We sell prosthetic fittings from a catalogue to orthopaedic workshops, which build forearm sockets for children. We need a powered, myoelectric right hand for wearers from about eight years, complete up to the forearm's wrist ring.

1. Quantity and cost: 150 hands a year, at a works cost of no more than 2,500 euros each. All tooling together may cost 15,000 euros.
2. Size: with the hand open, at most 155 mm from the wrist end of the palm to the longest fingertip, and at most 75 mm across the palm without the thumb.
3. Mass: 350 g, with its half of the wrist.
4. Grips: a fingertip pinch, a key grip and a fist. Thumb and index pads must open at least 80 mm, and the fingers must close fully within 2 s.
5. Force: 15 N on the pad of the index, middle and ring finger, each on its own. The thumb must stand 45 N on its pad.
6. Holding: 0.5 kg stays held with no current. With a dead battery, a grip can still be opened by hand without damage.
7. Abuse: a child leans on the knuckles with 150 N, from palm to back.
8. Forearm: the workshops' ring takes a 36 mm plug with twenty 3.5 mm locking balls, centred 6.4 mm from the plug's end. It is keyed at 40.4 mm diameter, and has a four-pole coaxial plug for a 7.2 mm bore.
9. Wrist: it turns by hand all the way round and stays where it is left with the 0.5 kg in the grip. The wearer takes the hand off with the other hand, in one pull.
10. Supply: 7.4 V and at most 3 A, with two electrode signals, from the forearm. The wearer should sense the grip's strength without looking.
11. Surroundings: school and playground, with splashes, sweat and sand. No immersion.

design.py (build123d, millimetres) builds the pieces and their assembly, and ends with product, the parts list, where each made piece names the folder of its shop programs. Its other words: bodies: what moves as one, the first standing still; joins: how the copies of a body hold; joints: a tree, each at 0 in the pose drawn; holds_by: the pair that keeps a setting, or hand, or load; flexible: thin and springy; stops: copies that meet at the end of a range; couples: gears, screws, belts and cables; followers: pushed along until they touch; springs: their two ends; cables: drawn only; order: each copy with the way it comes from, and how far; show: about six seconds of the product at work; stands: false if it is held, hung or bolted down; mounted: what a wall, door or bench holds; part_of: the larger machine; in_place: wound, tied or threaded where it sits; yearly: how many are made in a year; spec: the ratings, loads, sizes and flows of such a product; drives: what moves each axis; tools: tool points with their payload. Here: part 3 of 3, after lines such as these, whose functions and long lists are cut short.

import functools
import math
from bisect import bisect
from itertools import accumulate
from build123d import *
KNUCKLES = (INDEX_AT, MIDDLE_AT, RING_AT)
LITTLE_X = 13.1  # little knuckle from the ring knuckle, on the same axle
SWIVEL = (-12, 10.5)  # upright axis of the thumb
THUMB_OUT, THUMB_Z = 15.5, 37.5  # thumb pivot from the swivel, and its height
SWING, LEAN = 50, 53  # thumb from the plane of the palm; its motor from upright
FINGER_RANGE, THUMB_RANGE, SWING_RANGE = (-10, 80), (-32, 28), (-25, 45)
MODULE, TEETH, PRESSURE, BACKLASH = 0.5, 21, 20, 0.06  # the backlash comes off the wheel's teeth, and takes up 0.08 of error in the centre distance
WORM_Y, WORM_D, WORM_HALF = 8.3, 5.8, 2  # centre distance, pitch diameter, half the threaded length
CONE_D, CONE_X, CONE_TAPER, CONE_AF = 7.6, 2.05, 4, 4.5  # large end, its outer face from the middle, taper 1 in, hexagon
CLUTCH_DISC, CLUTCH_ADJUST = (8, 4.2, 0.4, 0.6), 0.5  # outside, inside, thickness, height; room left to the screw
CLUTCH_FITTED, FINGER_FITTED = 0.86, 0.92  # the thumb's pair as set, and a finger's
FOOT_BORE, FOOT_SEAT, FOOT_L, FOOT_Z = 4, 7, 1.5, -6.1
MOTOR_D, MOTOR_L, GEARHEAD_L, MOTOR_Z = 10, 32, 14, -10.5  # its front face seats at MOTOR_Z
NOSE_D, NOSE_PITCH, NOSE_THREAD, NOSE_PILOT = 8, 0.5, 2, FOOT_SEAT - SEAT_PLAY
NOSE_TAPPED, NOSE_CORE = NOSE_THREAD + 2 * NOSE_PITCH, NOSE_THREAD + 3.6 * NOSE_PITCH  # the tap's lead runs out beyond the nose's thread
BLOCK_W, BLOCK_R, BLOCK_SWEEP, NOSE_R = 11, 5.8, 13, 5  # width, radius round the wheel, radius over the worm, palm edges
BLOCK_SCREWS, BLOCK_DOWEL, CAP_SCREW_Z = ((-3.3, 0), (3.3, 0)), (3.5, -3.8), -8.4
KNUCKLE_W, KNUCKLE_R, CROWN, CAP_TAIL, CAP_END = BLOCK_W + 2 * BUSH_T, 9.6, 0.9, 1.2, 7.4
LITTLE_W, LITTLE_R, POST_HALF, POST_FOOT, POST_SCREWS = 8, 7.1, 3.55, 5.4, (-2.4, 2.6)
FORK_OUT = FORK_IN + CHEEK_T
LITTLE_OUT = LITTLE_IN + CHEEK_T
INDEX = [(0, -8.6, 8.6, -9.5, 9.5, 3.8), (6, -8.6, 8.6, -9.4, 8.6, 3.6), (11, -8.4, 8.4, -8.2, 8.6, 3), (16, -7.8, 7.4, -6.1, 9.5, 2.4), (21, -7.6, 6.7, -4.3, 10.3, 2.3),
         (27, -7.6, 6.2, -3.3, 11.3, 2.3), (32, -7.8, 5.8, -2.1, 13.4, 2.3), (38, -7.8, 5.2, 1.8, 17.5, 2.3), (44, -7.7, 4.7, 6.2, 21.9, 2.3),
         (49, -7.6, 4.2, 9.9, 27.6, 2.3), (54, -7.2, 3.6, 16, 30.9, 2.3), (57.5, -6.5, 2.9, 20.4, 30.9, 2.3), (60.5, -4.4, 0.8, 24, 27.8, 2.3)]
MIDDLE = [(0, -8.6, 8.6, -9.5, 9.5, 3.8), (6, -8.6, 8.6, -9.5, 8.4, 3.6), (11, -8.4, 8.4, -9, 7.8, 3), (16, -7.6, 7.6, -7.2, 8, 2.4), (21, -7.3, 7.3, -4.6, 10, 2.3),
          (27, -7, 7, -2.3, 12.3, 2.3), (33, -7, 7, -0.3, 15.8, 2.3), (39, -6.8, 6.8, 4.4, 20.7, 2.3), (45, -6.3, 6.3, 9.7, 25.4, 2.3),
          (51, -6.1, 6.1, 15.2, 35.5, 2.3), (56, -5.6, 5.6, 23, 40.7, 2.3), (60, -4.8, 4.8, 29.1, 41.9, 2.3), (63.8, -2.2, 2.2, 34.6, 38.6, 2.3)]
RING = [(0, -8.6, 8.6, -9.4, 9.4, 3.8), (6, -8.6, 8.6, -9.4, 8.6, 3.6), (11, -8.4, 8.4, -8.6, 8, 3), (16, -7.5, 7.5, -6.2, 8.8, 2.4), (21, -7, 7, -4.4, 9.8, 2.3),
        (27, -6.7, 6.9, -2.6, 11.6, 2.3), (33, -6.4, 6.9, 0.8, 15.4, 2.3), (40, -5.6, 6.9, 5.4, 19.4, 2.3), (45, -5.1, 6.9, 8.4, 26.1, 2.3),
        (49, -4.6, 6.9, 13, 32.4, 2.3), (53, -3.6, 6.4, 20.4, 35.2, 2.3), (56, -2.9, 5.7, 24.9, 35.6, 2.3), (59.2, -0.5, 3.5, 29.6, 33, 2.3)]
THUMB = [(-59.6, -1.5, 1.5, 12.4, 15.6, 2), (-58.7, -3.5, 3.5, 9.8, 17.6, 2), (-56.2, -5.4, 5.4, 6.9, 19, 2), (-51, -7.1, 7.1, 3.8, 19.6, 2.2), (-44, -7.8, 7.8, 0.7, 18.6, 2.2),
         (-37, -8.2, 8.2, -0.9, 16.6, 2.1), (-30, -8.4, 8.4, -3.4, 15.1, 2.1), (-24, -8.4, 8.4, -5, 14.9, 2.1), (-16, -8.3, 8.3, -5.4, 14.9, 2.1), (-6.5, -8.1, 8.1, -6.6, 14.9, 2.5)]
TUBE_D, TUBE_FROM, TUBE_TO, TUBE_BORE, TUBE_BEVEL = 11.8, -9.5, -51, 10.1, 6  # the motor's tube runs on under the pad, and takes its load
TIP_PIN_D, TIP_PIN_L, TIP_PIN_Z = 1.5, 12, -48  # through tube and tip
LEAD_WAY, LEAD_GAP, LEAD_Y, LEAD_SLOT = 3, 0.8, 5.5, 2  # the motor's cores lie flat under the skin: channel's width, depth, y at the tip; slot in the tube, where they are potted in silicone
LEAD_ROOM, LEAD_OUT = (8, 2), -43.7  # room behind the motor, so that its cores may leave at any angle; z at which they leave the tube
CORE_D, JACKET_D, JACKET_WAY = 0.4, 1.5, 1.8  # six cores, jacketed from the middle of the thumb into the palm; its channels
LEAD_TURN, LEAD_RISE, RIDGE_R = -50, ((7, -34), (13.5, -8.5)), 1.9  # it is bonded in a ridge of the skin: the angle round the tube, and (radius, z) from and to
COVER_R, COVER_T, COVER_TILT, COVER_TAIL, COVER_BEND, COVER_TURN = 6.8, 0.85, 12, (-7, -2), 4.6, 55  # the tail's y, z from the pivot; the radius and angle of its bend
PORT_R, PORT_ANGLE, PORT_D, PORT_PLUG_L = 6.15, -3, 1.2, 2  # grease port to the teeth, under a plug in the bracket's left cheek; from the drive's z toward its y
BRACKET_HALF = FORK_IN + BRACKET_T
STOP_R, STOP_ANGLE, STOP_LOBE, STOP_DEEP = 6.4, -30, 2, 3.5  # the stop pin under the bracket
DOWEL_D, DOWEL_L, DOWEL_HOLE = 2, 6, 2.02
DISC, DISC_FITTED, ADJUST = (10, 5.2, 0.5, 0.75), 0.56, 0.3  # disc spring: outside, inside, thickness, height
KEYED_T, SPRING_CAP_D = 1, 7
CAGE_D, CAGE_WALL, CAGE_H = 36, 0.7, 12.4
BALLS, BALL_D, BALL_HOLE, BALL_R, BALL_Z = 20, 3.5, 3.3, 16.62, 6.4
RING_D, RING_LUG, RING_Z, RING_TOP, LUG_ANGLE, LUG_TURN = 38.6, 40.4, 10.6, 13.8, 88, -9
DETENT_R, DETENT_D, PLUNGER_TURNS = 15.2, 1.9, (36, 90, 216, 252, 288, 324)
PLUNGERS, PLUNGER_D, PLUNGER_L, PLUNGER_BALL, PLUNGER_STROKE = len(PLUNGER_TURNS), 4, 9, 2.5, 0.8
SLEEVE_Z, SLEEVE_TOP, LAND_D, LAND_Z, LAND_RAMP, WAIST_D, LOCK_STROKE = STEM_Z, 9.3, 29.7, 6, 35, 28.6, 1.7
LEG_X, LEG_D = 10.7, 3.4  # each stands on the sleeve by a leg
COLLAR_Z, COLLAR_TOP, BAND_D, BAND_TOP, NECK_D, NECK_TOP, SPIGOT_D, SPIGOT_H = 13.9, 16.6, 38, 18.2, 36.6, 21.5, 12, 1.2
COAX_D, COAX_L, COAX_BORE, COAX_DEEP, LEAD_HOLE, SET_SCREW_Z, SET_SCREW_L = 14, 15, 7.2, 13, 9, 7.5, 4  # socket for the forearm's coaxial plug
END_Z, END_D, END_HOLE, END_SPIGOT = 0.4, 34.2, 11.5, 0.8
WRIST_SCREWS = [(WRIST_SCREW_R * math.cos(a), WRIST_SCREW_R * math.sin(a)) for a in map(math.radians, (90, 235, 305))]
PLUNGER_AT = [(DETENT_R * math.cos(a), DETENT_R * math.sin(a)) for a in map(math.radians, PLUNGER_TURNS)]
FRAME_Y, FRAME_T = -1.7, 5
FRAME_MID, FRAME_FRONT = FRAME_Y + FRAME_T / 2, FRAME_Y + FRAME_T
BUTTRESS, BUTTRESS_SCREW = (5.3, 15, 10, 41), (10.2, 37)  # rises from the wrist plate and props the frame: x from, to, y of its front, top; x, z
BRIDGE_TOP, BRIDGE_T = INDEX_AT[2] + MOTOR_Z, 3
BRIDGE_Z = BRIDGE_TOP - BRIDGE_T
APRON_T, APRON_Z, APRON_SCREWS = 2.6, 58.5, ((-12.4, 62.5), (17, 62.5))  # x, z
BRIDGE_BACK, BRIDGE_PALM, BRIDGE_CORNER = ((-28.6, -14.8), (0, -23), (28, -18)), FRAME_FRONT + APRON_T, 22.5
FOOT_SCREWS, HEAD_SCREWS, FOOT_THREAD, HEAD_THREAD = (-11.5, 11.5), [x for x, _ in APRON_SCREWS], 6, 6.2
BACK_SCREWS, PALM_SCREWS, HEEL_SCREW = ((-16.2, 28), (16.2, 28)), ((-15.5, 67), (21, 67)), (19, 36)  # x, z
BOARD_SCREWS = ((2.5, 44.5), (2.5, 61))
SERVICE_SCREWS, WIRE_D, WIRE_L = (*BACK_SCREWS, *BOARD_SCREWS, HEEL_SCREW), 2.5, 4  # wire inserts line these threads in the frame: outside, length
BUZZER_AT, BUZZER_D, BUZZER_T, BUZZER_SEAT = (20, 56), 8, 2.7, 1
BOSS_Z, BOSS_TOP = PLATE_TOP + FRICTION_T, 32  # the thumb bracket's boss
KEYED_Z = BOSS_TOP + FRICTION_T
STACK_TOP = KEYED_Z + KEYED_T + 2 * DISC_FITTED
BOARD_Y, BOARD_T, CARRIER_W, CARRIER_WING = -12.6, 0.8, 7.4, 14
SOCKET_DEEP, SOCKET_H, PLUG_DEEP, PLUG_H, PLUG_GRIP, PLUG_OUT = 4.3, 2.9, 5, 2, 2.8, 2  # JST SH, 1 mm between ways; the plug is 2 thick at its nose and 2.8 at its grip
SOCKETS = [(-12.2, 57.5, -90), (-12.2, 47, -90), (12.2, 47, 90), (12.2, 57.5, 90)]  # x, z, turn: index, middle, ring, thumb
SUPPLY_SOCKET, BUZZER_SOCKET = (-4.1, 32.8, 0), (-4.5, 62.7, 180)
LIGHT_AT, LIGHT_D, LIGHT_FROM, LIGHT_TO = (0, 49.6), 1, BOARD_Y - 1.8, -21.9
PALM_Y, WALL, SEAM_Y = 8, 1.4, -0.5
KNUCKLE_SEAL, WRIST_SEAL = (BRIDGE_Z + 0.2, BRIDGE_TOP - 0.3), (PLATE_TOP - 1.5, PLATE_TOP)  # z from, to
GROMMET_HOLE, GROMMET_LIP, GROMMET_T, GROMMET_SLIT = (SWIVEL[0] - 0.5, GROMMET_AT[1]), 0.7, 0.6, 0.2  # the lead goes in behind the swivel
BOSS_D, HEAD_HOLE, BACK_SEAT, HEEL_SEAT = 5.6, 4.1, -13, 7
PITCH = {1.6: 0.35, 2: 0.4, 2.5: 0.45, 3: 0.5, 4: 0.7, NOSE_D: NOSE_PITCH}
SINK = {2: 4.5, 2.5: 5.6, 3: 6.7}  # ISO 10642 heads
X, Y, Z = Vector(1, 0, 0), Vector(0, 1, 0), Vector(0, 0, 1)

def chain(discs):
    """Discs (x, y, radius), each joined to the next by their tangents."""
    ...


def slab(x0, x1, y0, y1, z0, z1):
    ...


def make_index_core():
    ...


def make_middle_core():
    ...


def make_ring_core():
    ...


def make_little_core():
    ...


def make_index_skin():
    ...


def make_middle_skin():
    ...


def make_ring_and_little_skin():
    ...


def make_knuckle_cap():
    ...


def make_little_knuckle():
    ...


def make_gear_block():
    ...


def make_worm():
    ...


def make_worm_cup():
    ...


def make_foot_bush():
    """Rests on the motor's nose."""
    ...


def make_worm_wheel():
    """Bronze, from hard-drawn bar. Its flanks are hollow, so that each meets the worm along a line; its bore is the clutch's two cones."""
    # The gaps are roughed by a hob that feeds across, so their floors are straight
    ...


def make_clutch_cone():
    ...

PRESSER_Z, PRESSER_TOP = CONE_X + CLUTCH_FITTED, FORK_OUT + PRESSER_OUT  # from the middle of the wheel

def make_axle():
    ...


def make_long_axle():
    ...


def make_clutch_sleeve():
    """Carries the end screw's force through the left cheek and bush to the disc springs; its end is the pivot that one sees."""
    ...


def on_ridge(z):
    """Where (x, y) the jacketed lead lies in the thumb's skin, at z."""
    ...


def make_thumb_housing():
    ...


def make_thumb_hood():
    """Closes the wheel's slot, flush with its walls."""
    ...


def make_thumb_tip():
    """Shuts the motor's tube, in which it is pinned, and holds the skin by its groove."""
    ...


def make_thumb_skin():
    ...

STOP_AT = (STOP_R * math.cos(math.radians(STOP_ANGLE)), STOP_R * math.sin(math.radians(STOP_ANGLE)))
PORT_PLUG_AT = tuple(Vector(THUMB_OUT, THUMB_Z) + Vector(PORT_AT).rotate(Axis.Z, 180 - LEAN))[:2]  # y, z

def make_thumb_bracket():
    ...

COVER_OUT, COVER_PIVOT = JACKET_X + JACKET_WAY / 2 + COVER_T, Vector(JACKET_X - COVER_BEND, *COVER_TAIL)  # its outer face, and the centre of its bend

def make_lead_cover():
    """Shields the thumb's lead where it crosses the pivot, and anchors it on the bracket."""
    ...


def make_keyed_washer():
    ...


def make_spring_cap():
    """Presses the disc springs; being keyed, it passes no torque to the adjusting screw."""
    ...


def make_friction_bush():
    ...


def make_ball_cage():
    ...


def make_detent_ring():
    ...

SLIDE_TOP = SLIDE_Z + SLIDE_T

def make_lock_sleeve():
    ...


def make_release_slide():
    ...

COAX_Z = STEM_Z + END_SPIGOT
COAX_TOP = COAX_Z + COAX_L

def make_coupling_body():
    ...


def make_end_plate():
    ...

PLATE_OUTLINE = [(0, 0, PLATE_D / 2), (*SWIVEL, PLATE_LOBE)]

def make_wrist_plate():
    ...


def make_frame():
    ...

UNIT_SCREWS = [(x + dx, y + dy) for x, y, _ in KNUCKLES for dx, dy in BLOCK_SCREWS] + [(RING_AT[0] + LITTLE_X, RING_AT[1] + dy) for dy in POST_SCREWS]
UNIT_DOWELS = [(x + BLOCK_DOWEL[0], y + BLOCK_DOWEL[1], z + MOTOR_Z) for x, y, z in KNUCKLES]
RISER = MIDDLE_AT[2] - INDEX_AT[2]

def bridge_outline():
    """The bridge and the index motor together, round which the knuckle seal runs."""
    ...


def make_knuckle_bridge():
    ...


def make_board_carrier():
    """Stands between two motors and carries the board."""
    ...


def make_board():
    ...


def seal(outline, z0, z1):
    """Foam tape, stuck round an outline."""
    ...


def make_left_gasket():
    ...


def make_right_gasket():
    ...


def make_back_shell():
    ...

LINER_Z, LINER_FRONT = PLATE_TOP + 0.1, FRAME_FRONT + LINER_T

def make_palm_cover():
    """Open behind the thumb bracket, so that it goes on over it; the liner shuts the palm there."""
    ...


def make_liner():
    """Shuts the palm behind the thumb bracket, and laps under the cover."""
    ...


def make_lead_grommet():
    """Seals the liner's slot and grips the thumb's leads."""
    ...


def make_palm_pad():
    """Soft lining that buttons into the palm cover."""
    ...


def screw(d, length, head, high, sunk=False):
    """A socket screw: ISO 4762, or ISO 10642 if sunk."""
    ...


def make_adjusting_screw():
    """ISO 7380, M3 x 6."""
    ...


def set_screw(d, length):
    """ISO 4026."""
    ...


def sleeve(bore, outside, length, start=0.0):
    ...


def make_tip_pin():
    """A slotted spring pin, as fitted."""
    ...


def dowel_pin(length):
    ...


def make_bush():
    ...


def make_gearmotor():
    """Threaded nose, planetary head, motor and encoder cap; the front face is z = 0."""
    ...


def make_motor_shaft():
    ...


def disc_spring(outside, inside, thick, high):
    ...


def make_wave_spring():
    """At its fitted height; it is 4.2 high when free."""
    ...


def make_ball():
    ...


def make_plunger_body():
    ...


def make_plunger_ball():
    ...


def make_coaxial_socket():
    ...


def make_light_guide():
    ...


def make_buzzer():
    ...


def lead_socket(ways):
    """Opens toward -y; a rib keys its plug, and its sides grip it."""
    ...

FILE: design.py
def lead_plug(ways):
    rear = -SOCKET_DEEP / 2 - PLUG_OUT
    with BuildPart() as plug:
        add(slab(-ways / 2 - 0.5, ways / 2 + 0.5, rear, rear + PLUG_DEEP, 0.42, 0.42 + PLUG_H))
        add(slab(-0.35, 0.35, rear + 1.5, 5, 0, 0.75), mode=Mode.SUBTRACT)
        add(slab(-ways / 2 - 0.5, ways / 2 + 0.5, rear, rear + PLUG_OUT - 0.1, SOCKET_H - PLUG_GRIP, SOCKET_H))
    return plug.part


# ================================================================ places
FINGERS = [Pos(*at) for at in KNUCKLES]
LITTLE_AT = FINGERS[2] * Pos(LITTLE_X, 0, 0)
BRACKET = Pos(*SWIVEL) * Rot(0, 0, 90 - SWING)
THUMB_AT = BRACKET * Pos(0, THUMB_OUT, THUMB_Z) * Rot(180 - LEAN, 0, 0)
DRIVES, FORKS_AT = [*FINGERS, THUMB_AT], [*FINGERS, BRACKET * Pos(0, THUMB_OUT, THUMB_Z)]
COVER_AT = FORKS_AT[3] * Rot(-COVER_TILT, 0, 0)
BOARD_AT = Pos(0, BOARD_Y, 0) * Rot(90, 0, 0)
LEFT, RIGHT, BACK, FRONT, DOWN = Rot(0, -90, 0), Rot(0, 90, 0), Rot(90, 0, 0), Rot(-90, 0, 0), Rot(180, 0, 0)  # where a piece's z points
ON_AXLE = Location(Plane.YZ)
CLUTCH_STACKS = [[Pos(0, 0, CONE_X + FINGER_FITTED / 2) * turn for turn in (DOWN, Rot())]] * len(FINGERS) + [[Pos(0, 0, CONE_X + k * CLUTCH_DISC[2]) for k in (0, 1)]]
SLEEVES_AT = [*(at * LEFT * Pos(0, 0, FINGER_FITTED - CLUTCH_FITTED) for at in FINGERS), THUMB_AT * LEFT]
PLUGGED = [BOARD_AT * Pos(x, z, BOARD_T) * Rot(0, 0, turn) for x, z, turn in (*SOCKETS, SUPPLY_SOCKET, BUZZER_SOCKET)]
BALL_SEAT = RING_TOP - DETENT_D / 2 + PLUNGER_BALL / 2 * math.sqrt(2)
BALL_PUSH = BALL_SEAT - (COLLAR_Z + PLUNGER_BALL / 2 - PLUNGER_STROKE)


def on_worm(z):
    return [drive * Pos(0, WORM_Y, z) for drive in DRIVES]


def point(place, *xyz):
    return [round(v, 3) for v in (place * Pos(*xyz)).position]


def way(place, *xyz):
    return [round(b - a, 4) for a, b in zip(place.position, (place * Pos(*xyz)).position)]


if __name__ == "__main__":
    block, cap, worm, wheel, bush, dowel = make_gear_block(), make_knuckle_cap(), make_worm(), make_worm_wheel(), make_bush(), dowel_pin(DOWEL_L)
    motor, shaft, short_axle, presser, ball, disc = make_gearmotor(), make_motor_shaft(), make_axle(), make_clutch_sleeve(), make_ball(), disc_spring(*DISC)
    cup, friction_bush, plunger, plunger_ball, insert = make_worm_cup(), make_friction_bush(), make_plunger_body(), make_plunger_ball(), sleeve(2, 3, 3, -3)
    foot_bush, cone, clutch_disc, slide = make_foot_bush(), make_clutch_cone(), disc_spring(*CLUTCH_DISC), make_release_slide()
    socket, plug, wire_insert = lead_socket(6), lead_plug(6), sleeve(2, WIRE_D, WIRE_L, -WIRE_L / 2)
    m1_6x4, m2x6, m2x8, m2x16 = screw(1.6, 4, 3, 1.6), screw(2, 6, 3.8, 2), screw(2, 8, 3.8, 2), screw(2, 16, 3.8, 2)
    sunk_m2x6, sunk_m2x12, sunk_m2_5x8, sunk_m3x8, sunk_m3x25 = (screw(d, length, SINK[d], (SINK[d] - d) / 2, True) for d, length in ((2, 6), (2, 12), (2.5, 8), (3, 8), (3, 25)))
    assembly = Compound(children=[
        make_ball_cage(),  # Ball cage-1
        make_detent_ring(),  # Detent ring-1
        *[Rot(0, 0, 360 * k / BALLS) * Pos(BALL_R, 0, BALL_Z) * ball for k in range(BALLS)],  # Ball
        make_coupling_body(),  # Coupling body-1
        make_lock_sleeve(),  # Lock sleeve-1
        *[Rot(0, 0, turn) * slide for turn in (0, 180)],  # Release slide
        *[Pos(x, 0, SLIDE_TOP) * sunk_m2x12 for x in (LEG_X, -LEG_X)],  # Slide screw
        Pos(0, 0, SLEEVE_TOP) * make_wave_spring(),  # Wave spring-1
        make_end_plate(),  # End plate-1
        Pos(0, 0, COAX_Z) * make_coaxial_socket(),  # Coaxial socket-1
        Pos(0, -COAX_D / 2 - SET_SCREW_L, SET_SCREW_Z) * BACK * set_screw(3, SET_SCREW_L),  # Set screw-1
        *[Pos(x, y, END_Z) * DOWN * sunk_m3x25 for x, y in WRIST_SCREWS],  # Wrist screw
        *[Pos(x, y, COLLAR_Z) * DOWN * plunger for x, y in PLUNGER_AT],  # Plunger
        *[Pos(x, y, COLLAR_Z + BALL_PUSH) * DOWN * plunger_ball for x, y in PLUNGER_AT],  # Plunger ball
        make_wrist_plate(),  # Wrist plate-1
        make_frame(),  # Frame-1
        *[Pos(x, FRAME_MID, z) * FRONT * wire_insert for x, z in SERVICE_SCREWS],  # Wire insert
        make_knuckle_bridge(),  # Knuckle bridge-1
        *[Pos(x, FRAME_MID, NECK_TOP) * DOWN * sunk_m3x8 for x in FOOT_SCREWS],  # Foot screw
        Pos(BUTTRESS_SCREW[0], FRAME_Y, BUTTRESS_SCREW[1]) * BACK * screw(4, 10, 7, 4),  # Buttress screw-1
        *[Pos(x, FRAME_MID, BRIDGE_TOP) * sunk_m2_5x8 for x in HEAD_SCREWS],  # Bridge screw
        *[Pos(x, BRIDGE_PALM, z) * FRONT * sunk_m3x8 for x, z in APRON_SCREWS],  # Apron screw
        *[at * block for at in FINGERS],  # Gear block
        *[at * cap for at in FINGERS],  # Knuckle cap
        *[at * Pos(0, -BLOCK_R - CAP_TAIL, CAP_SCREW_Z) * BACK * m1_6x4 for at in FINGERS],  # Cap screw
        LITTLE_AT * make_little_knuckle(),  # Little knuckle-1
        *[Pos(x, y, BRIDGE_Z + (RISER if k in (2, 3) else 0)) * DOWN * m2x6 for k, (x, y) in enumerate(UNIT_SCREWS)],  # Block screw
        *[Pos(x, y, z - DOWEL_L / 2 + 0.2) * dowel for x, y, z in UNIT_DOWELS],  # Dowel
        BRACKET * Pos(*STOP_AT, BOSS_Z + STOP_DEEP - DOWEL_L) * dowel,  # Dowel-4
        BRACKET * Pos(-BRACKET_HALF - 0.1, *PORT_PLUG_AT) * LEFT * set_screw(2, PORT_PLUG_L),  # Grease plug-1
        *[at * motor for at in on_worm(MOTOR_Z)],  # Gearmotor
        *[at * shaft for at in on_worm(MOTOR_Z)],  # Motor shaft
        *[at * worm for at in on_worm(0)],  # Worm
        *[at * cup for at in on_worm(0)],  # Worm cup
        *[at * foot_bush for at in on_worm(FOOT_Z)],  # Foot bush
        *[at * ON_AXLE * wheel for at in DRIVES],  # Worm wheel
        *[at * ON_AXLE * turn * cone for at in FORKS_AT for turn in (DOWN, Rot())],  # Clutch cone
        *[at * LEFT * seat * clutch_disc for at, stack in zip(DRIVES, CLUTCH_STACKS) for seat in stack],  # Clutch spring
        *[at * turn * Pos(0, 0, BLOCK_W / 2) * bush for at in DRIVES for turn in (LEFT, RIGHT)],  # Bush
        *[Pos(*SWIVEL, z) * turn * friction_bush for z, turn in ((BOSS_Z, DOWN), (BOSS_TOP, Rot()))],  # Friction bush
        *[at * ON_AXLE * Pos(0, 0, FORK_OUT) * DOWN * short_axle for at in (*FORKS_AT[:2], FORKS_AT[3])],  # Axle
        LITTLE_AT * ON_AXLE * Pos(0, 0, LITTLE_OUT) * DOWN * make_long_axle(),  # Long axle-1
        *[at * presser for at in SLEEVES_AT],  # Clutch sleeve
        Pos(*SWIVEL, STACK_TOP) * make_spring_cap(),  # Spring cap-1
        *[at * Pos(0, 0, PRESSER_TOP) * sunk_m2x6 for at in SLEEVES_AT],  # End screw
        Pos(*SWIVEL, STACK_TOP + KEYED_T) * make_adjusting_screw(),  # Adjusting screw-1
        FINGERS[0] * make_index_core(),  # Index core-1
        FINGERS[0] * make_index_skin(),  # Index skin-1
        FINGERS[1] * make_middle_core(),  # Middle core-1
        FINGERS[1] * make_middle_skin(),  # Middle skin-1
        FINGERS[2] * make_ring_core(),  # Ring core-1
        LITTLE_AT * make_little_core(),  # Little core-1
        FINGERS[2] * make_ring_and_little_skin(),  # Ring and little skin-1
        BRACKET * make_thumb_bracket(),  # Thumb bracket-1
        COVER_AT * make_lead_cover(),  # Lead cover-1
        Pos(*SWIVEL, KEYED_Z) * make_keyed_washer(),  # Keyed washer-1
        *[Pos(*SWIVEL, STACK_TOP - DISC_FITTED) * turn * disc for turn in (DOWN, Rot())],  # Disc spring
        THUMB_AT * make_thumb_housing(),  # Thumb housing-1
        THUMB_AT * make_thumb_hood(),  # Thumb hood-1
        THUMB_AT * Pos(0, WORM_Y, TUBE_TO) * make_thumb_tip(),  # Thumb tip-1
        THUMB_AT * Pos(0, WORM_Y, TIP_PIN_Z) * RIGHT * make_tip_pin(),  # Tip pin-1
        THUMB_AT * make_thumb_skin(),  # Thumb skin-1
        make_board_carrier(),  # Board carrier-1
        BOARD_AT * make_board(),  # Board-1
        *[Pos(x, BOARD_Y - BOARD_T, z) * BACK * m2x16 for x, z in BOARD_SCREWS],  # Long screw
        *[at * socket for at in PLUGGED[:4]],  # Socket
        *[at * plug for at in PLUGGED[:4]],  # Plug
        PLUGGED[4] * lead_socket(8),  # Supply socket-1
        PLUGGED[4] * lead_plug(8),  # Supply plug-1
        PLUGGED[-1] * lead_socket(2),  # Small socket-1
        PLUGGED[-1] * lead_plug(2),  # Small plug-1
        Pos(BUZZER_AT[0], FRAME_Y + BUZZER_SEAT, BUZZER_AT[1]) * BACK * make_buzzer(),  # Vibration motor-1
        make_back_shell(),  # Back shell-1
        Pos(LIGHT_AT[0], LIGHT_FROM, LIGHT_AT[1]) * BACK * make_light_guide(),  # Light guide-1
        *[Pos(x, BACK_SEAT, z) * BACK * m2x16 for x, z in BACK_SCREWS],  # Long screw
        *[LITTLE_AT * Pos(0, y, MOTOR_Z) * DOWN * insert for y in POST_SCREWS],  # Insert
        *[Pos(x, FRAME_Y, z) * FRONT * insert for x, z in PALM_SCREWS],  # Insert
        make_liner(),  # Liner-1
        make_lead_grommet(),  # Lead grommet-1
        make_palm_cover(),  # Palm cover-1
        *[Pos(x, PALM_Y - 0.2, z) * FRONT * sunk_m2x12 for x, z in PALM_SCREWS],  # Palm screw
        Pos(HEEL_SCREW[0], HEEL_SEAT, HEEL_SCREW[1]) * FRONT * m2x8,  # Heel screw-1
        Pos(0, PALM_Y, 0) * make_palm_pad(),  # Palm pad-1
        seal(bridge_outline(), *KNUCKLE_SEAL),  # Knuckle seal-1
        seal(chain(PLATE_OUTLINE), *WRIST_SEAL),  # Wrist seal-1
        Pos(0, SEAM_Y, 0) * BACK * make_left_gasket(),  # Left gasket-1
        Pos(0, SEAM_Y, 0) * BACK * make_right_gasket(),  # Right gasket-1
    ])


# ================================================================ product
def made(name, material, finish, **more):
    return {name: {"folder": name.lower().replace(" ", "_"), "material": material, "finish": finish, **more}}


def copies(name, *numbers):
    return [f"{name}-{n}" for n in numbers]


def thread(d, start, end, male=False):
    return {"male": male, "d": d, "pitch": PITCH[d], "from": list(start), "to": list(end)}


def put(names, side=None, travel=30):
    return {"put": names.split(", ") if isinstance(names, str) else names, **({"from": list(side), "travel": travel} if side else {})}


def drive_steps(n, housing):
    """Builds drive n in its housing."""
    at = DRIVES[n - 1]
    clutch = [put(f"Clutch cone-{2 * n}", way(at, 1, 0, 0), 5), *(put(name, way(at, -1, 0, 0), 5) for name in (f"Clutch cone-{2 * n - 1}", *copies("Clutch spring", 2 * n - 1, 2 * n)))]
    return [{"group": f"wheel {n}", "steps": [put(f"Worm wheel-{n}"), *clutch]},  # grease holds cones and springs until the axle is in
            put(housing), *[put(name, way(at, 0, 0, -1), 60) for name in (f"Worm cup-{n}", f"Worm-{n}", f"Foot bush-{n}", f"Gearmotor-{n}, Motor shaft-{n}")],
            put(f"@wheel {n}", way(at, 0, -1, 0), 15), put(f"Bush-{2 * n - 1}", way(at, -1, 0, 0), 8), put(f"Bush-{2 * n}", way(at, 1, 0, 0), 8)]


def axle_steps(n, pin):
    at = DRIVES[n - 1]
    return [put(pin, way(at, 1, 0, 0), 32), put(f"Clutch sleeve-{n}", way(at, -1, 0, 0), 8), put(f"End screw-{n}", way(at, -1, 0, 0), 10)]


def finger_unit(n, cores, cover, pin, more=()):
    return {"group": f"finger unit {n}", "steps": [
        *drive_steps(n, f"Gear block-{n}"), {"put": [f"Knuckle cap-{n}"], "path": [[0, -1.5, 3], [0, -15, 15]]}, put(f"Cap screw-{n}", -Y, 8), put(f"Dowel-{n}", -Z, 8),
        {"group": f"finger {n}", "steps": [put(cores[0]), *[put(core, X, 20) for core in cores[1:]], {"put": [cover], "in_place": "poured"}]},  # pressed round its core in a mould
        put(f"@finger {n}", Z, 30), *more, *axle_steps(n, pin)]}


def lead(*points, d=0.6, colour="grey"):
    """A wire or, by its thickness, a ribbon."""
    return {"d": d, "finish": f"{colour} plastic", "through": [[body, list(at), list(heading)] for body, at, heading in points]}


def plugged(k, x=0.0):
    return "palm", point(PLUGGED[k], x, -SOCKET_DEEP / 2 - PLUG_OUT, SOCKET_H / 2), way(PLUGGED[k], 0, 1, 0)


def harness(k, side, *points, d=0.6, close=()):
    """Motor k's two power cores with its encoder's four cores between them, to its plug; at the points named close they touch."""
    course, side = [], Vector(side)
    for place in points:
        body, at, heading = place
        side = Vector(heading).cross(side).cross(Vector(heading)).normalized()
        course.append((body, Vector(at), heading, side * (d if place in close else d + 0.2)))
    sense = math.copysign(1, side.dot(Vector(way(PLUGGED[k], 1, 0, 0))))
    return [lead(*((body, at + across_it * (n * sense), heading) for body, at, heading, across_it in course), plugged(k, 2.5 * n), d=d, colour=colour)
            for n, colour in ((-1, "red"), (0, "grey"), (1, "black"))]


def motor_tail(k, body="palm"):
    return body, point(DRIVES[k], 0, WORM_Y, MOTOR_Z - MOTOR_L), way(DRIVES[k], 0, 0, -1)


def in_thumb(at, heading):
    return "thumb", point(THUMB_AT, *at), way(THUMB_AT, *heading)


def on_axle(n):
    return [AXLES[n - 1], *(f"{name}-{n}" for name in ("Worm wheel", "Clutch sleeve", "End screw")), *copies("Clutch cone", 2 * n - 1, 2 * n), *copies("Clutch spring", 2 * n - 1, 2 * n)]


def pose(seconds, **angles):
    return {"move": angles, "seconds": seconds}


DIGITS, COVERS = ("index", "middle", "ring", "thumb"), ("Index", "Middle", "Ring and little", "Thumb")
PADS = [(row[4], row[0]) for row in (INDEX[9], MIDDLE[9], RING[9], THUMB[3])]  # y and z at which each digit grips
SKIN, SHELL, ALLOY, STEEL = "#2e2e30 rubber", "#333335 plastic", "aluminium 7075-T6", "stainless steel 303"
BLACK, GREY = "#232325 anodised aluminium", "#58585a anodised aluminium"
TAPE = "closed-cell EPDM foam tape, self-adhesive, {} x 1, cut to length"
GEARMOTOR = "planetary gear motor 10 mm, 6 V, 80:1, 176 rpm, 0.05 N m rated, 0.137 N m peak at 0.7 A, Hall encoder, six cores"
PLUNGER = "ball plunger M4 x 9, slot, stainless, reinforced spring, 12 to 18 N"
RATED, PEAK, THUMB_PEAK, SPEED = 0.35, 0.95, 0.68, 50  # at the knuckle, after the worm and its bearings; the thumb's motor gets less current
NOSE_HOLE = thread(NOSE_D, (0, WORM_Y, MOTOR_Z), (0, WORM_Y, MOTOR_Z + NOSE_TAPPED))
AXLES = ("Axle-1", "Axle-2", "Long axle-1", "Axle-3")
FORKS = ("Index core-1", "Middle core-1", "Ring core-1", "Thumb bracket-1")
HOUSINGS = ("Gear block-1", "Gear block-2", "Gear block-3", "Thumb housing-1")
SOCKET_COPIES, PLUG_COPIES = ([*copies(name.title(), 1, 2, 3, 4), f"Supply {name}-1", f"Small {name}-1"] for name in ("socket", "plug"))
THUMB_CORES = [in_thumb((1.8, LEAD_Y + 0.8, MOTOR_Z - MOTOR_L), -Z), in_thumb((3.8, LEAD_Y + 0.1, LEAD_OUT - 0.8), X), in_thumb((5.7, LEAD_Y, LEAD_OUT + 1.3), (0, -0.1, 1))]
# The thumb's jacketed lead: up the ridge of the skin, free across the pivot, through the cover's tail, free across the swivel, and through the grommet
RIDGE = [Vector(*on_ridge(z), z) for _, z in LEAD_RISE]
THUMB_LEAD = [*(in_thumb(at, (RIDGE[1] - RIDGE[0]).normalized()) for at in RIDGE),
              *(("bracket", point(COVER_AT, *(COVER_PIVOT + X.rotate(Axis.Z, -turn) * COVER_BEND)), way(COVER_AT, *(-Y).rotate(Axis.Z, -turn))) for turn in (0, COVER_TURN)),
              *(("palm", (GROMMET_HOLE[0], y, GROMMET_HOLE[1]), -Y) for y in (LINER_FRONT + GROMMET_T, FRAME_Y)), ("palm", (-6.5, -7.7, 38.5), (1, 0, -0.3))]

product = {
    "name": "Myoelectric hand prosthesis for children",
    "yearly": 150,
    "part_of": "forearm prosthesis",
    "stands": False,
    "mounted": ["Ball cage-1", "Detent ring-1"],
    "pieces": {
        **made("Ball cage", STEEL, "blackened steel"),
        **made("Detent ring", "stainless steel 420", "blackened steel"),
        **made("Coupling body", ALLOY, BLACK),
        **made("Lock sleeve", "stainless steel 420", "hardened steel"),
        **made("Release slide", ALLOY, BLACK),
        **made("End plate", ALLOY, BLACK),
        **made("Wrist plate", ALLOY, BLACK),
        **made("Frame", ALLOY, BLACK),
        **made("Knuckle bridge", ALLOY, BLACK),
        **made("Gear block", ALLOY, BLACK, threads=[NOSE_HOLE]),
        **made("Knuckle cap", "PA12", SHELL),
        **made("Little knuckle", "PA12", SHELL),
        **made("Worm", "stainless steel 420", "hardened steel"),
        **made("Worm cup", "phosphor bronze", "bronze"),
        **made("Foot bush", "phosphor bronze", "bronze"),
        **made("Worm wheel", "phosphor bronze", "bronze"),
        **made("Clutch cone", "stainless steel 420", "hardened steel"),
        **made("Axle", "stainless steel 420", "stainless steel"),
        **made("Long axle", "stainless steel 420", "stainless steel"),
        **made("Clutch sleeve", STEEL, "stainless steel"),
        **made("Keyed washer", "stainless steel 304", "stainless steel"),
        **made("Friction bush", "phenolic laminate", "#3a2a20 plastic"),
        **made("Spring cap", "stainless steel 304", "stainless steel"),
        **made("Index core", ALLOY, "aluminium"),
        **made("Middle core", ALLOY, "aluminium"),
        **made("Ring core", ALLOY, "aluminium"),
        **made("Little core", ALLOY, "aluminium"),
        **made("Index skin", "silicone", SKIN),
        **made("Middle skin", "silicone", SKIN),
        **made("Ring and little skin", "silicone", SKIN),
        **made("Thumb bracket", ALLOY, GREY),
        **made("Thumb housing", ALLOY, "#7c7c80 anodised aluminium", threads=[NOSE_HOLE]),
        **made("Thumb hood", "PA12", SHELL),
        **made("Lead cover", "PA12", SHELL),
        **made("Thumb tip", "PA12", SHELL),
        **made("Thumb skin", "silicone", SKIN),
        **made("Board carrier", "PA12", SHELL),
        **made("Board", "FR4", "green plastic"),
        **made("Back shell", "PA12", SHELL),
        **made("Palm cover", "PA12", SHELL),
        **made("Liner", "PA12", SHELL),
        **made("Lead grommet", "silicone", SKIN),
        **made("Palm pad", "silicone", SKIN),
        **made("Left gasket", "foam", "black rubber"),
        **made("Right gasket", "foam", "black rubber"),
        "Knuckle seal": {"bought": TAPE.format(2.5), "material": "EPDM foam", "finish": "black rubber", "grams": 0.07},
        "Wrist seal": {"bought": TAPE.format(1.5), "material": "EPDM foam", "finish": "black rubber", "grams": 0.03},
        "Gearmotor": {"bought": GEARMOTOR, "material": "steel", "finish": "nickel", "grams": 14.5, "threads": [thread(NOSE_D, (0, 0, 0), (0, 0, NOSE_THREAD), True)]},
        "Motor shaft": {"bought": GEARMOTOR, "material": "steel", "finish": "steel", "grams": 0.2},
        "Clutch spring": {"bought": "disc spring DIN 2093 A, 8 x 4.2 x 0.4, 210 N", "material": "stainless spring steel", "finish": "steel", "grams": 0.11, "flexible": True},
        "Bush": {"bought": "flanged plain bush 6 x 7 x 3, flange 10, plastic", "material": "filled pa6 with solid lubricant", "finish": "dark grey plastic", "grams": 0.07},
        "Disc spring": {"bought": "disc spring DIN 2093 A, 10 x 5.2 x 0.5, 325 N", "material": "stainless spring steel", "finish": "steel", "grams": 0.22, "flexible": True},
        "Wave spring": {"bought": "wave spring washer 29.6 x 26.4 x 0.2, three waves, 4.2 high, 4 N/mm", "material": "stainless spring steel", "finish": "steel", "grams": 0.23, "flexible": True},
        "Ball": {"bought": "BALL 3.5", "finish": "chrome"},
        "Plunger": {"bought": PLUNGER, "material": "stainless steel", "finish": "stainless steel", "grams": 0.55, "threads": [thread(PLUNGER_D, (0, 0, -PLUNGER_L), (0, 0, 0), True)]},
        "Plunger ball": {"bought": PLUNGER, "material": "hardened stainless steel", "finish": "hardened steel", "grams": 0.06},
        "Coaxial socket": {"bought": "coaxial wrist socket with slip rings, 4 poles, 7.4 V 3 A", "material": "acetal, gold-plated contacts", "finish": "black plastic", "grams": 4},
        "Vibration motor": {"bought": "coin vibration motor 8 x 2.7, 3 V 70 mA, self-adhesive", "material": "steel", "finish": "nickel", "grams": 0.8},
        "Light guide": {"bought": "acrylic light guide fibre 1 mm, cut to length", "material": "acrylic", "finish": "clear", "grams": 0.01},
        "Socket": {"bought": "JST SH socket SM06B-SRSS-TB, 6 ways, 1 A a way", "material": "PA9T", "finish": "white plastic", "grams": 0.15},
        "Plug": {"bought": "JST SH plug SHR-06V-S, 6 ways, keyed", "material": "PBT", "finish": "white plastic", "grams": 0.08},
        "Supply socket": {"bought": "JST SH socket SM08B-SRSS-TB, 8 ways, 1 A a way", "material": "PA9T", "finish": "white plastic", "grams": 0.19},
        "Supply plug": {"bought": "JST SH plug SHR-08V-S, 8 ways, keyed", "material": "PBT", "finish": "white plastic", "grams": 0.1},
        "Small socket": {"bought": "JST SH socket SM02B-SRSS-TB, 2 ways, 1 A a way", "material": "PA9T", "finish": "white plastic", "grams": 0.08},
        "Small plug": {"bought": "JST SH plug SHR-02V-S, 2 ways, keyed", "material": "PBT", "finish": "white plastic", "grams": 0.04},
        "Dowel": {"bought": "hardened dowel pin 2 m6 x 6, stainless C1, ISO 8734", "material": "hardened stainless steel", "finish": "ground steel", "grams": 0.15},
        "Tip pin": {"bought": "spring pin ISO 8752 1.5 x 12, stainless", "material": "stainless spring steel", "finish": "stainless steel", "grams": 0.1},
        "Insert": {"bought": "INSERT M2x3"},
        "Wire insert": {"bought": "wire thread insert, stainless, for M2, 4 long", "material": "stainless steel", "finish": "stainless steel", "grams": 0.05,
                        "threads": [thread(2, (0, 0, -WIRE_L / 2), (0, 0, WIRE_L / 2))]},
        # Every screw, plunger and motor nose goes in with medium thread locker.
        "Set screw": {"bought": "ISO4026 M3x4", "finish": "stainless steel"},
        "Grease plug": {"bought": "ISO4026 M2x2", "finish": "stainless steel"},
        "Wrist screw": {"bought": "ISO10642 M3x25", "finish": "stainless steel"},
        "Foot screw": {"bought": "ISO10642 M3x8", "finish": "stainless steel"},
        "Apron screw": {"bought": "ISO10642 M3x8", "finish": "stainless steel"},
        "Buttress screw": {"bought": "ISO4762 M4x10", "finish": "stainless steel"},
        "Adjusting screw": {"bought": "ISO7380 M3x6", "finish": "blackened steel"},
        "Slide screw": {"bought": "ISO10642 M2x12", "finish": "stainless steel"},
        "Bridge screw": {"bought": "ISO10642 M2.5x8", "finish": "stainless steel"},
        "End screw": {"bought": "ISO10642 M2x6", "finish": "stainless steel"},
        "Palm screw": {"bought": "ISO10642 M2x12", "finish": "stainless steel"},
        "Cap screw": {"bought": "ISO4762 M1.6x4", "finish": "blackened steel"},
        "Block screw": {"bought": "ISO4762 M2x6", "finish": "stainless steel"},
        "Heel screw": {"bought": "ISO4762 M2x8", "finish": "blackened steel"},
        "Long screw": {"bought": "ISO4762 M2x16", "finish": "blackened steel"},
    },

    "bodies": {
        "cage": ["Ball cage-1", "Detent ring-1", *copies("Ball", *range(1, BALLS + 1))],
        "palm": [*[f"{name}-1" for name in ("Coupling body", "End plate", "Wave spring", "Coaxial socket", "Set screw", "Wrist plate", "Frame", "Buttress screw", "Knuckle bridge", "Little knuckle",
                                           "Keyed washer", "Spring cap", "Adjusting screw", "Board carrier", "Board", "Supply socket", "Supply plug", "Small socket", "Small plug",
                                           "Vibration motor", "Back shell", "Light guide", "Liner", "Lead grommet", "Palm cover", "Heel screw", "Palm pad",
                                           "Knuckle seal", "Wrist seal", "Left gasket", "Right gasket")],
                 *[copy for name, count in (("Wrist screw", 3), ("Plunger", PLUNGERS), ("Foot screw", 2), ("Bridge screw", 2), ("Apron screw", 2), ("Gear block", 3), ("Knuckle cap", 3), ("Cap screw", 3),
                                            ("Block screw", 8), ("Dowel", 3), ("Gearmotor", 3), ("Worm cup", 3), ("Foot bush", 3), ("Bush", 6), ("Disc spring", 2),
                                            ("Long screw", 4), ("Socket", 4), ("Plug", 4), ("Insert", 4), ("Wire insert", 5), ("Palm screw", 2)) for copy in copies(name, *range(1, count + 1))]],
        "lock": ["Lock sleeve-1", *copies("Release slide", 1, 2), *copies("Slide screw", 1, 2)],
        "index": ["Index core-1", "Index skin-1", *on_axle(1)],
        "middle": ["Middle core-1", "Middle skin-1", *on_axle(2)],
        "ring": ["Ring core-1", "Little core-1", "Ring and little skin-1", *on_axle(3)],
        "bracket": ["Thumb bracket-1", "Friction bush-1", "Friction bush-2", "Dowel-4", "Grease plug-1", "Lead cover-1", *on_axle(4)],
        "thumb": ["Thumb housing-1", "Thumb hood-1", "Thumb tip-1", "Tip pin-1", "Thumb skin-1", "Gearmotor-4", "Worm cup-4", "Foot bush-4", "Bush-7", "Bush-8"],
        **{f"{digit} worm": [f"Worm-{n}", f"Motor shaft-{n}"] for n, digit in enumerate(DIGITS, 1)},
        **{f"detent {n}": [f"Plunger ball-{n}"] for n in range(1, PLUNGERS + 1)},
    },
    "joins": [
        # Bushes are sold oversize for an H7 seat, and are drawn size on size
        *[[f"Bush-{2 * n - k}", housing, "press"] for n, housing in enumerate(HOUSINGS, 1) for k in (0, 1)],
        # Retaining compound: it takes up the play of the hexagon, and lets go when warmed.
        *[[pin, fork, "glue"] for pin, fork in zip(AXLES, FORKS)], ["Long axle-1", "Little core-1", "glue"],
        *[[f"End screw-{n}", pin, "glue"] for n, pin in enumerate(AXLES, 1)],  # thread locker keeps each clutch as it is set
        *[[f"{name}-{n}", housing, "glue"] for n, housing in enumerate(HOUSINGS, 1) for name in ("Worm cup", "Foot bush")],
        *[[f"Dowel-{n}", holder, "glue"] for n, holder in enumerate([*HOUSINGS[:3], "Thumb bracket-1"], 1)],
        *[[f"Friction bush-{n}", "Thumb bracket-1", "glue"] for n in (1, 2)],
        *[[f"Insert-{n}", holder, "press"] for n, holder in enumerate(["Little knuckle-1"] * 2 + ["Back shell-1"] * 2, 1)],  # knurled, and melted in
        *[[name, "Frame-1", "press"] for name in copies("Wire insert", *range(1, 6))],  # coils, sprung into their tapped holes
        ["Index skin-1", "Index core-1", "overmould"], ["Middle skin-1", "Middle core-1", "overmould"],
        ["Ring and little skin-1", "Ring core-1", "overmould"], ["Ring and little skin-1", "Little core-1", "overmould"],
        ["Lead cover-1", "Thumb bracket-1", "glue"], ["Thumb hood-1", "Thumb housing-1", "glue"],
        ["Thumb tip-1", "Thumb housing-1", "glue"], *[["Tip pin-1", holder, "press"] for holder in ("Thumb housing-1", "Thumb tip-1")], ["Thumb skin-1", "Thumb tip-1", "snap"],
        ["Palm pad-1", "Palm cover-1", "snap"], ["Vibration motor-1", "Frame-1", "glue"], ["Light guide-1", "Back shell-1", "glue"],
        # The liner is bedded in silicone sealant all round, as are the gear blocks on the bridge; bands and gaskets are self-adhesive.
        *[["Liner-1", bed, "glue"] for bed in ("Frame-1", "Wrist plate-1", "Palm cover-1")], ["Lead grommet-1", "Liner-1", "snap"],
        ["Knuckle seal-1", "Knuckle bridge-1", "glue"], ["Wrist seal-1", "Wrist plate-1", "glue"], *[[f"{side} gasket-1", "Palm cover-1", "glue"] for side in ("Left", "Right")],
        *[[name, "Board-1", "solder"] for name in SOCKET_COPIES],
        *[[male, female, "press"] for male, female in zip(PLUG_COPIES, SOCKET_COPIES)],  # held by friction, and pulled by hand
    ],
    "joints": [
        # The wrist turns all round, and stays locked in the forearm at every angle.
        {"name": "wrist", "type": "hinge", "on": "cage", "moves": "palm", "at": [0, 0, BALL_Z], "axis": [0, 0, 1], "holds_by": ["Plunger ball-1", "Detent ring-1"]},
        *[{"name": digit, "type": "hinge", "on": "palm", "moves": digit, "at": list(at), "axis": [-1, 0, 0], "range": list(FINGER_RANGE)} for digit, at in zip(DIGITS, KNUCKLES)],
        {"name": "swing", "type": "hinge", "on": "palm", "moves": "bracket", "at": [*SWIVEL, BOSS_TOP], "axis": [0, 0, -1], "range": list(SWING_RANGE), "holds_by": ["Keyed washer-1", "Friction bush-2"]},
        {"name": "thumb", "type": "hinge", "on": "bracket", "moves": "thumb", "at": point(THUMB_AT, 0, 0, 0), "axis": way(THUMB_AT, 1, 0, 0), "range": list(THUMB_RANGE)},
        *[{"name": f"{digit} worm", "type": "hinge", "on": "thumb" if digit == "thumb" else "palm", "moves": f"{digit} worm", "at": point(at, 0, WORM_Y, 0), "axis": way(at, 0, 0, 1)}
          for digit, at in zip(DIGITS, DRIVES)],
        {"name": "lock", "type": "slide", "on": "palm", "moves": "lock", "at": [0, 0, SLEEVE_Z], "axis": [0, 0, 1], "range": [0, LOCK_STROKE]},
        *[{"name": f"detent {n}", "type": "slide", "on": "palm", "moves": f"detent {n}", "at": [x, y, COLLAR_Z], "axis": [0, 0, 1], "range": [-BALL_PUSH, PLUNGER_STROKE - BALL_PUSH]}
          for n, (x, y) in enumerate(PLUNGER_AT, 1)],
    ],
    "stops": [*[{"joint": digit, "at": end, "between": [fork, housing]} for digit, fork, housing in zip(DIGITS[:3], FORKS, HOUSINGS) for end in FINGER_RANGE],
              *[{"joint": "thumb", "at": end, "between": ["Thumb bracket-1", "Thumb housing-1"]} for end in THUMB_RANGE],
              *[{"joint": "swing", "at": end, "between": ["Dowel-4", "Wrist plate-1"]} for end in SWING_RANGE],
              {"joint": "lock", "at": 0, "between": ["Lock sleeve-1", "End plate-1"]}, {"joint": "lock", "at": LOCK_STROKE, "between": ["Lock sleeve-1", "Coupling body-1"]}],
    "couples": [{"follows": f"{digit} worm", "drive": digit, "ratio": TEETH, "between": [f"Worm-{n}", f"Worm wheel-{n}"]} for n, digit in enumerate(DIGITS, 1)],
    "followers": [{"joint": f"detent {n}", "between": [f"Plunger ball-{n}", "Detent ring-1"], "toward": -1} for n in range(1, PLUNGERS + 1)],
    "springs": [{"copy": "Wave spring-1", "from": ["lock", [0, 0, SLEEVE_TOP]], "to": ["cage", [0, 0, CAGE_H]]}],
    # There is no brake as such: each worm locks itself, and a grip without power is opened by hand against the clutches
    "drives": [{"joint": digit, "by": [f"Gearmotor-{n}", f"Motor shaft-{n}"], "rated": RATED, "peak": THUMB_PEAK if digit == "thumb" else PEAK, "speed": SPEED, "brake": True} for n, digit in enumerate(DIGITS, 1)],
    "tools": [{"on": f"{cover} skin-1", "at": point(at, 0, *pad), "payload_kg": 0.5} for cover, at, pad in zip(COVERS, DRIVES, PADS)],
    # Rails. Cells: 7.4 V, 2.87 A with all four motors stalled, from the forearm's two lithium cells and its switch, which is the stop; they come through
    #   the coaxial socket and eight wires to J5 (three ways a pole) and a 3.5 A fuse. Logic: 3.3 V, 0.15 A, from regulator U4.
    # Index (J1) and middle (J2) motor: bridges of U2. Ring (J3) and thumb (J4) motor: bridges of U3. Each finger's is chopped at 0.71 A by a shunt of 0.28 ohm, the thumb's at 0.51 A by 0.39 ohm.
    #   U1 reads the cells through a divider, holds the motors to 6 V by their duty, and switches a stalled one off after half a second.
    #   With the thumb opposed it keeps the fingers' summed torque to 2 N m, under that of the thumb's clutch.
    # Encoders: 3.3 V, ground and two signals in each motor's harness, to controller U1; at power-up, and after a clutch has slipped, each digit
    #   opens at low current against its end stop, which is its zero. The worms are the brakes, and need no output.
    # The board is varnished, and its sockets are filled with silicone grease before the plugs go in.
    # Electrodes: two signals from the coaxial socket, through J5 and dividers, to U1. Vibration motor: J6, switched by Q1. Radio: U5, which drives the status light D1.
    "cables": [
        *[lead(("palm", (0.8 * x, 0, COAX_TOP), Z), ("palm", (0.9 * x - 0.5, -4.5, 26.4), (-0.2, -1, 0)), ("palm", (x - 3.5, -12, 26), (-0.3, -1, 0)), plugged(4, x), d=0.7, colour=colour)
          for x, colour in ((k - 3.5, colour) for k, colour in enumerate(("red", "red", "red", "white", "yellow", "black", "black", "black")))],
        *harness(0, X, motor_tail(0), ("palm", (-23.5, -6, 39.5), (0.2, -1, 0)), ("palm", (-22.5, -11, 45), Z), ("palm", (-22, -13, 53), (0.3, -0.3, 1))),
        *harness(1, Y, motor_tail(1), ("palm", (-11, -8, 42), -X), ("palm", (-18.2, -7.6, 43.5), (-1, -0.8, 0.4)), ("palm", (-20.3, -11.8, 45.2), (0.2, -1, 0.2))),
        *harness(2, Y, motor_tail(2), ("palm", (14.8, -6.3, 39.7), X), ("palm", (20, -11, 44.9), (0, -1, 0.4))),
        *harness(3, way(THUMB_AT, 0, 1, 0), *THUMB_CORES, *THUMB_LEAD, ("palm", (12, -8.2, 35.5), (1, 0, 0.2)), ("palm", (22.5, -8, 45), Z), ("palm", (22, -12, 54), (-0.1, -0.5, 1)),
                 d=CORE_D, close=THUMB_CORES + THUMB_LEAD),
        lead(*THUMB_LEAD, d=JACKET_D, colour="black"),
        *[lead(("palm", (BUZZER_AT[0] + x, -2.4, BUZZER_AT[1] + BUZZER_D / 2), Z), ("palm", (19 + x, -8, 62.5), -Y), ("palm", (14 + x, -15.5, 67.3 + x), (-1, -0.3, 0.4)),
               ("palm", (-1.5, -15.5, 69.4 + x), -X), plugged(5, x), colour=colour) for x, colour in ((-0.5, "red"), (0.5, "blue"))],
    ],
    "order": [
        finger_unit(1, ["Index core-1"], "Index skin-1", "Axle-1"),
        finger_unit(2, ["Middle core-1"], "Middle skin-1", "Axle-2"),
        finger_unit(3, ["Ring core-1", "Little core-1"], "Ring and little skin-1", "Long axle-1", [
            {"group": "little knuckle", "steps": [put("Little knuckle-1"), put("Insert-1, Insert-2", -Z, 8)]}, put("@little knuckle", -Z, 20)]),
        {"group": "thumb", "steps": [*drive_steps(4, "Thumb housing-1"), put("Thumb hood-1", way(THUMB_AT, 0, -0.8, 0.6), 15), put("Thumb tip-1", way(THUMB_AT, 0, 0, -1), 12),
                                     put("Tip pin-1", way(THUMB_AT, 1, 0, 0), 14), put("Thumb skin-1", way(THUMB_AT, 0, 0, -1), 55)]},
        {"group": "plate", "steps": [
            {"group": "bracket", "steps": [put("Thumb bracket-1"), put("Friction bush-1, Dowel-4", -Z, 8), put("Friction bush-2", Z, 20)]},
            put("Wrist plate-1"), *[put(name, Z, 20) for name in ("@bracket", "Keyed washer-1", "Disc spring-1", "Disc spring-2", "Spring cap-1", "Adjusting screw-1")]]},
        {"group": "board", "steps": [put("Board-1"), put(SOCKET_COPIES, -Y, 8)]},
        {"group": "back", "steps": [put("Back shell-1"), put("Insert-3, Insert-4", Y, 8), put("Light guide-1", Y, 6)]},
        {"group": "palm", "steps": [
            put("Frame-1"), put(copies("Wire insert", *range(1, 6)), -Y, 8), put("Vibration motor-1", -Y, 8), put("Knuckle bridge-1", Z, 18), put("Apron screw-1, Apron screw-2", Y, 12), put("Bridge screw-1, Bridge screw-2", Z, 12),
            *[put(f"@finger unit {n}", Z, 50) for n in (1, 2, 3)], put(copies("Block screw", *range(1, 9)), -Z, 12),
            put("Liner-1", Y, 10), put("@plate", -Z, 25), put("Buttress screw-1", -Y, 15), put("Foot screw-1, Foot screw-2", -Z, 12),
            {"put": ["Knuckle seal-1", "Wrist seal-1"], "in_place": "wound"}]},
        {"group": "cage", "steps": [put("Ball cage-1"), *[put(f"Ball-{k + 1}", X.rotate(Axis.Z, 180 + 360 * k / BALLS), 6) for k in range(BALLS)]]},  # grease keeps the balls in
        {"group": "coupling", "steps": [
            put("Coupling body-1"), put("Coaxial socket-1", -Z, 22), put("Set screw-1", -Y, 8), put("Detent ring-1", -Z, 15), put("Wave spring-1", -Z, 12), put("Lock sleeve-1", -Z, 12),
            put(copies("Release slide", 1, 2), Z, 15), put(copies("Slide screw", 1, 2), Z, 15), put("@cage", -Z, 15),
            put("End plate-1", -Z, 8), *[put(f"Plunger-{n}, Plunger ball-{n}", Z, 12) for n in range(1, PLUNGERS + 1)]]},
        put("@palm"), put("@coupling", -Z, 10), put(copies("Wrist screw", 1, 2, 3), -Z, 28),
        put("Palm cover-1", Y, 40), put("Heel screw-1", Y, 20),
        put("@thumb", way(THUMB_AT, 0, 0, -1), 25), *axle_steps(4, "Axle-3"), put("Grease plug-1", way(THUMB_AT, -1, 0, 0), 6),
        put("Lead cover-1", way(THUMB_AT, 1, 0, 0), 4), put("Lead grommet-1", -Y, 10),
        put("Board carrier-1", -Y, 25), put("@board", -Y, 20), put("Long screw-1, Long screw-2", -Y, 20),
        *[put(name, way(at, 0, -1, 0), 3.2) for name, at in zip(PLUG_COPIES, PLUGGED)],
        put("Left gasket-1, Right gasket-1", -Y, 25), put("@back", -Y, 30), put("Long screw-3, Long screw-4", -Y, 25), put("Palm screw-1, Palm screw-2", Y, 15), put("Palm pad-1", Y, 6),
    ],
    "show": [pose(0.8, swing=36, thumb=-28, index=-9, middle=-9, ring=-9),
             pose(0.5, wrist=-54),
             pose(1.5, thumb=4, index=66, middle=57, ring=58),
             pose(0.5, ring=79),
             pose(1.3, thumb=-20, index=15, middle=15, ring=15),
             pose(0.5, swing=-15, wrist=0),
             pose(1.2, index=78, middle=78, ring=78),
             pose(0.7, thumb=15),
             pose(1.5, swing=0, thumb=0, index=0, middle=0, ring=0)],
    "spec": {"grams": 350, "volts": 7.4,
             # On each finger's pad with its motor stalled; on the thumb's from all three; and a child leaning on the knuckles.
             "loads": [*[{"on": f"{cover} skin-1", "newtons": newtons, "way": way(at, 0, *push), "at": point(at, 0, *pad)}
                         for cover, at, pad, push, newtons in zip(COVERS, DRIVES, PADS, [(-0.8, 0.6)] * 3 + [(-1, 0)], (15, 15, 15, 45))],
                       {"on": "Knuckle bridge-1", "newtons": 150, "way": [0, -1, 0], "at": [0, BRIDGE_PALM, BRIDGE_TOP]}]},
}
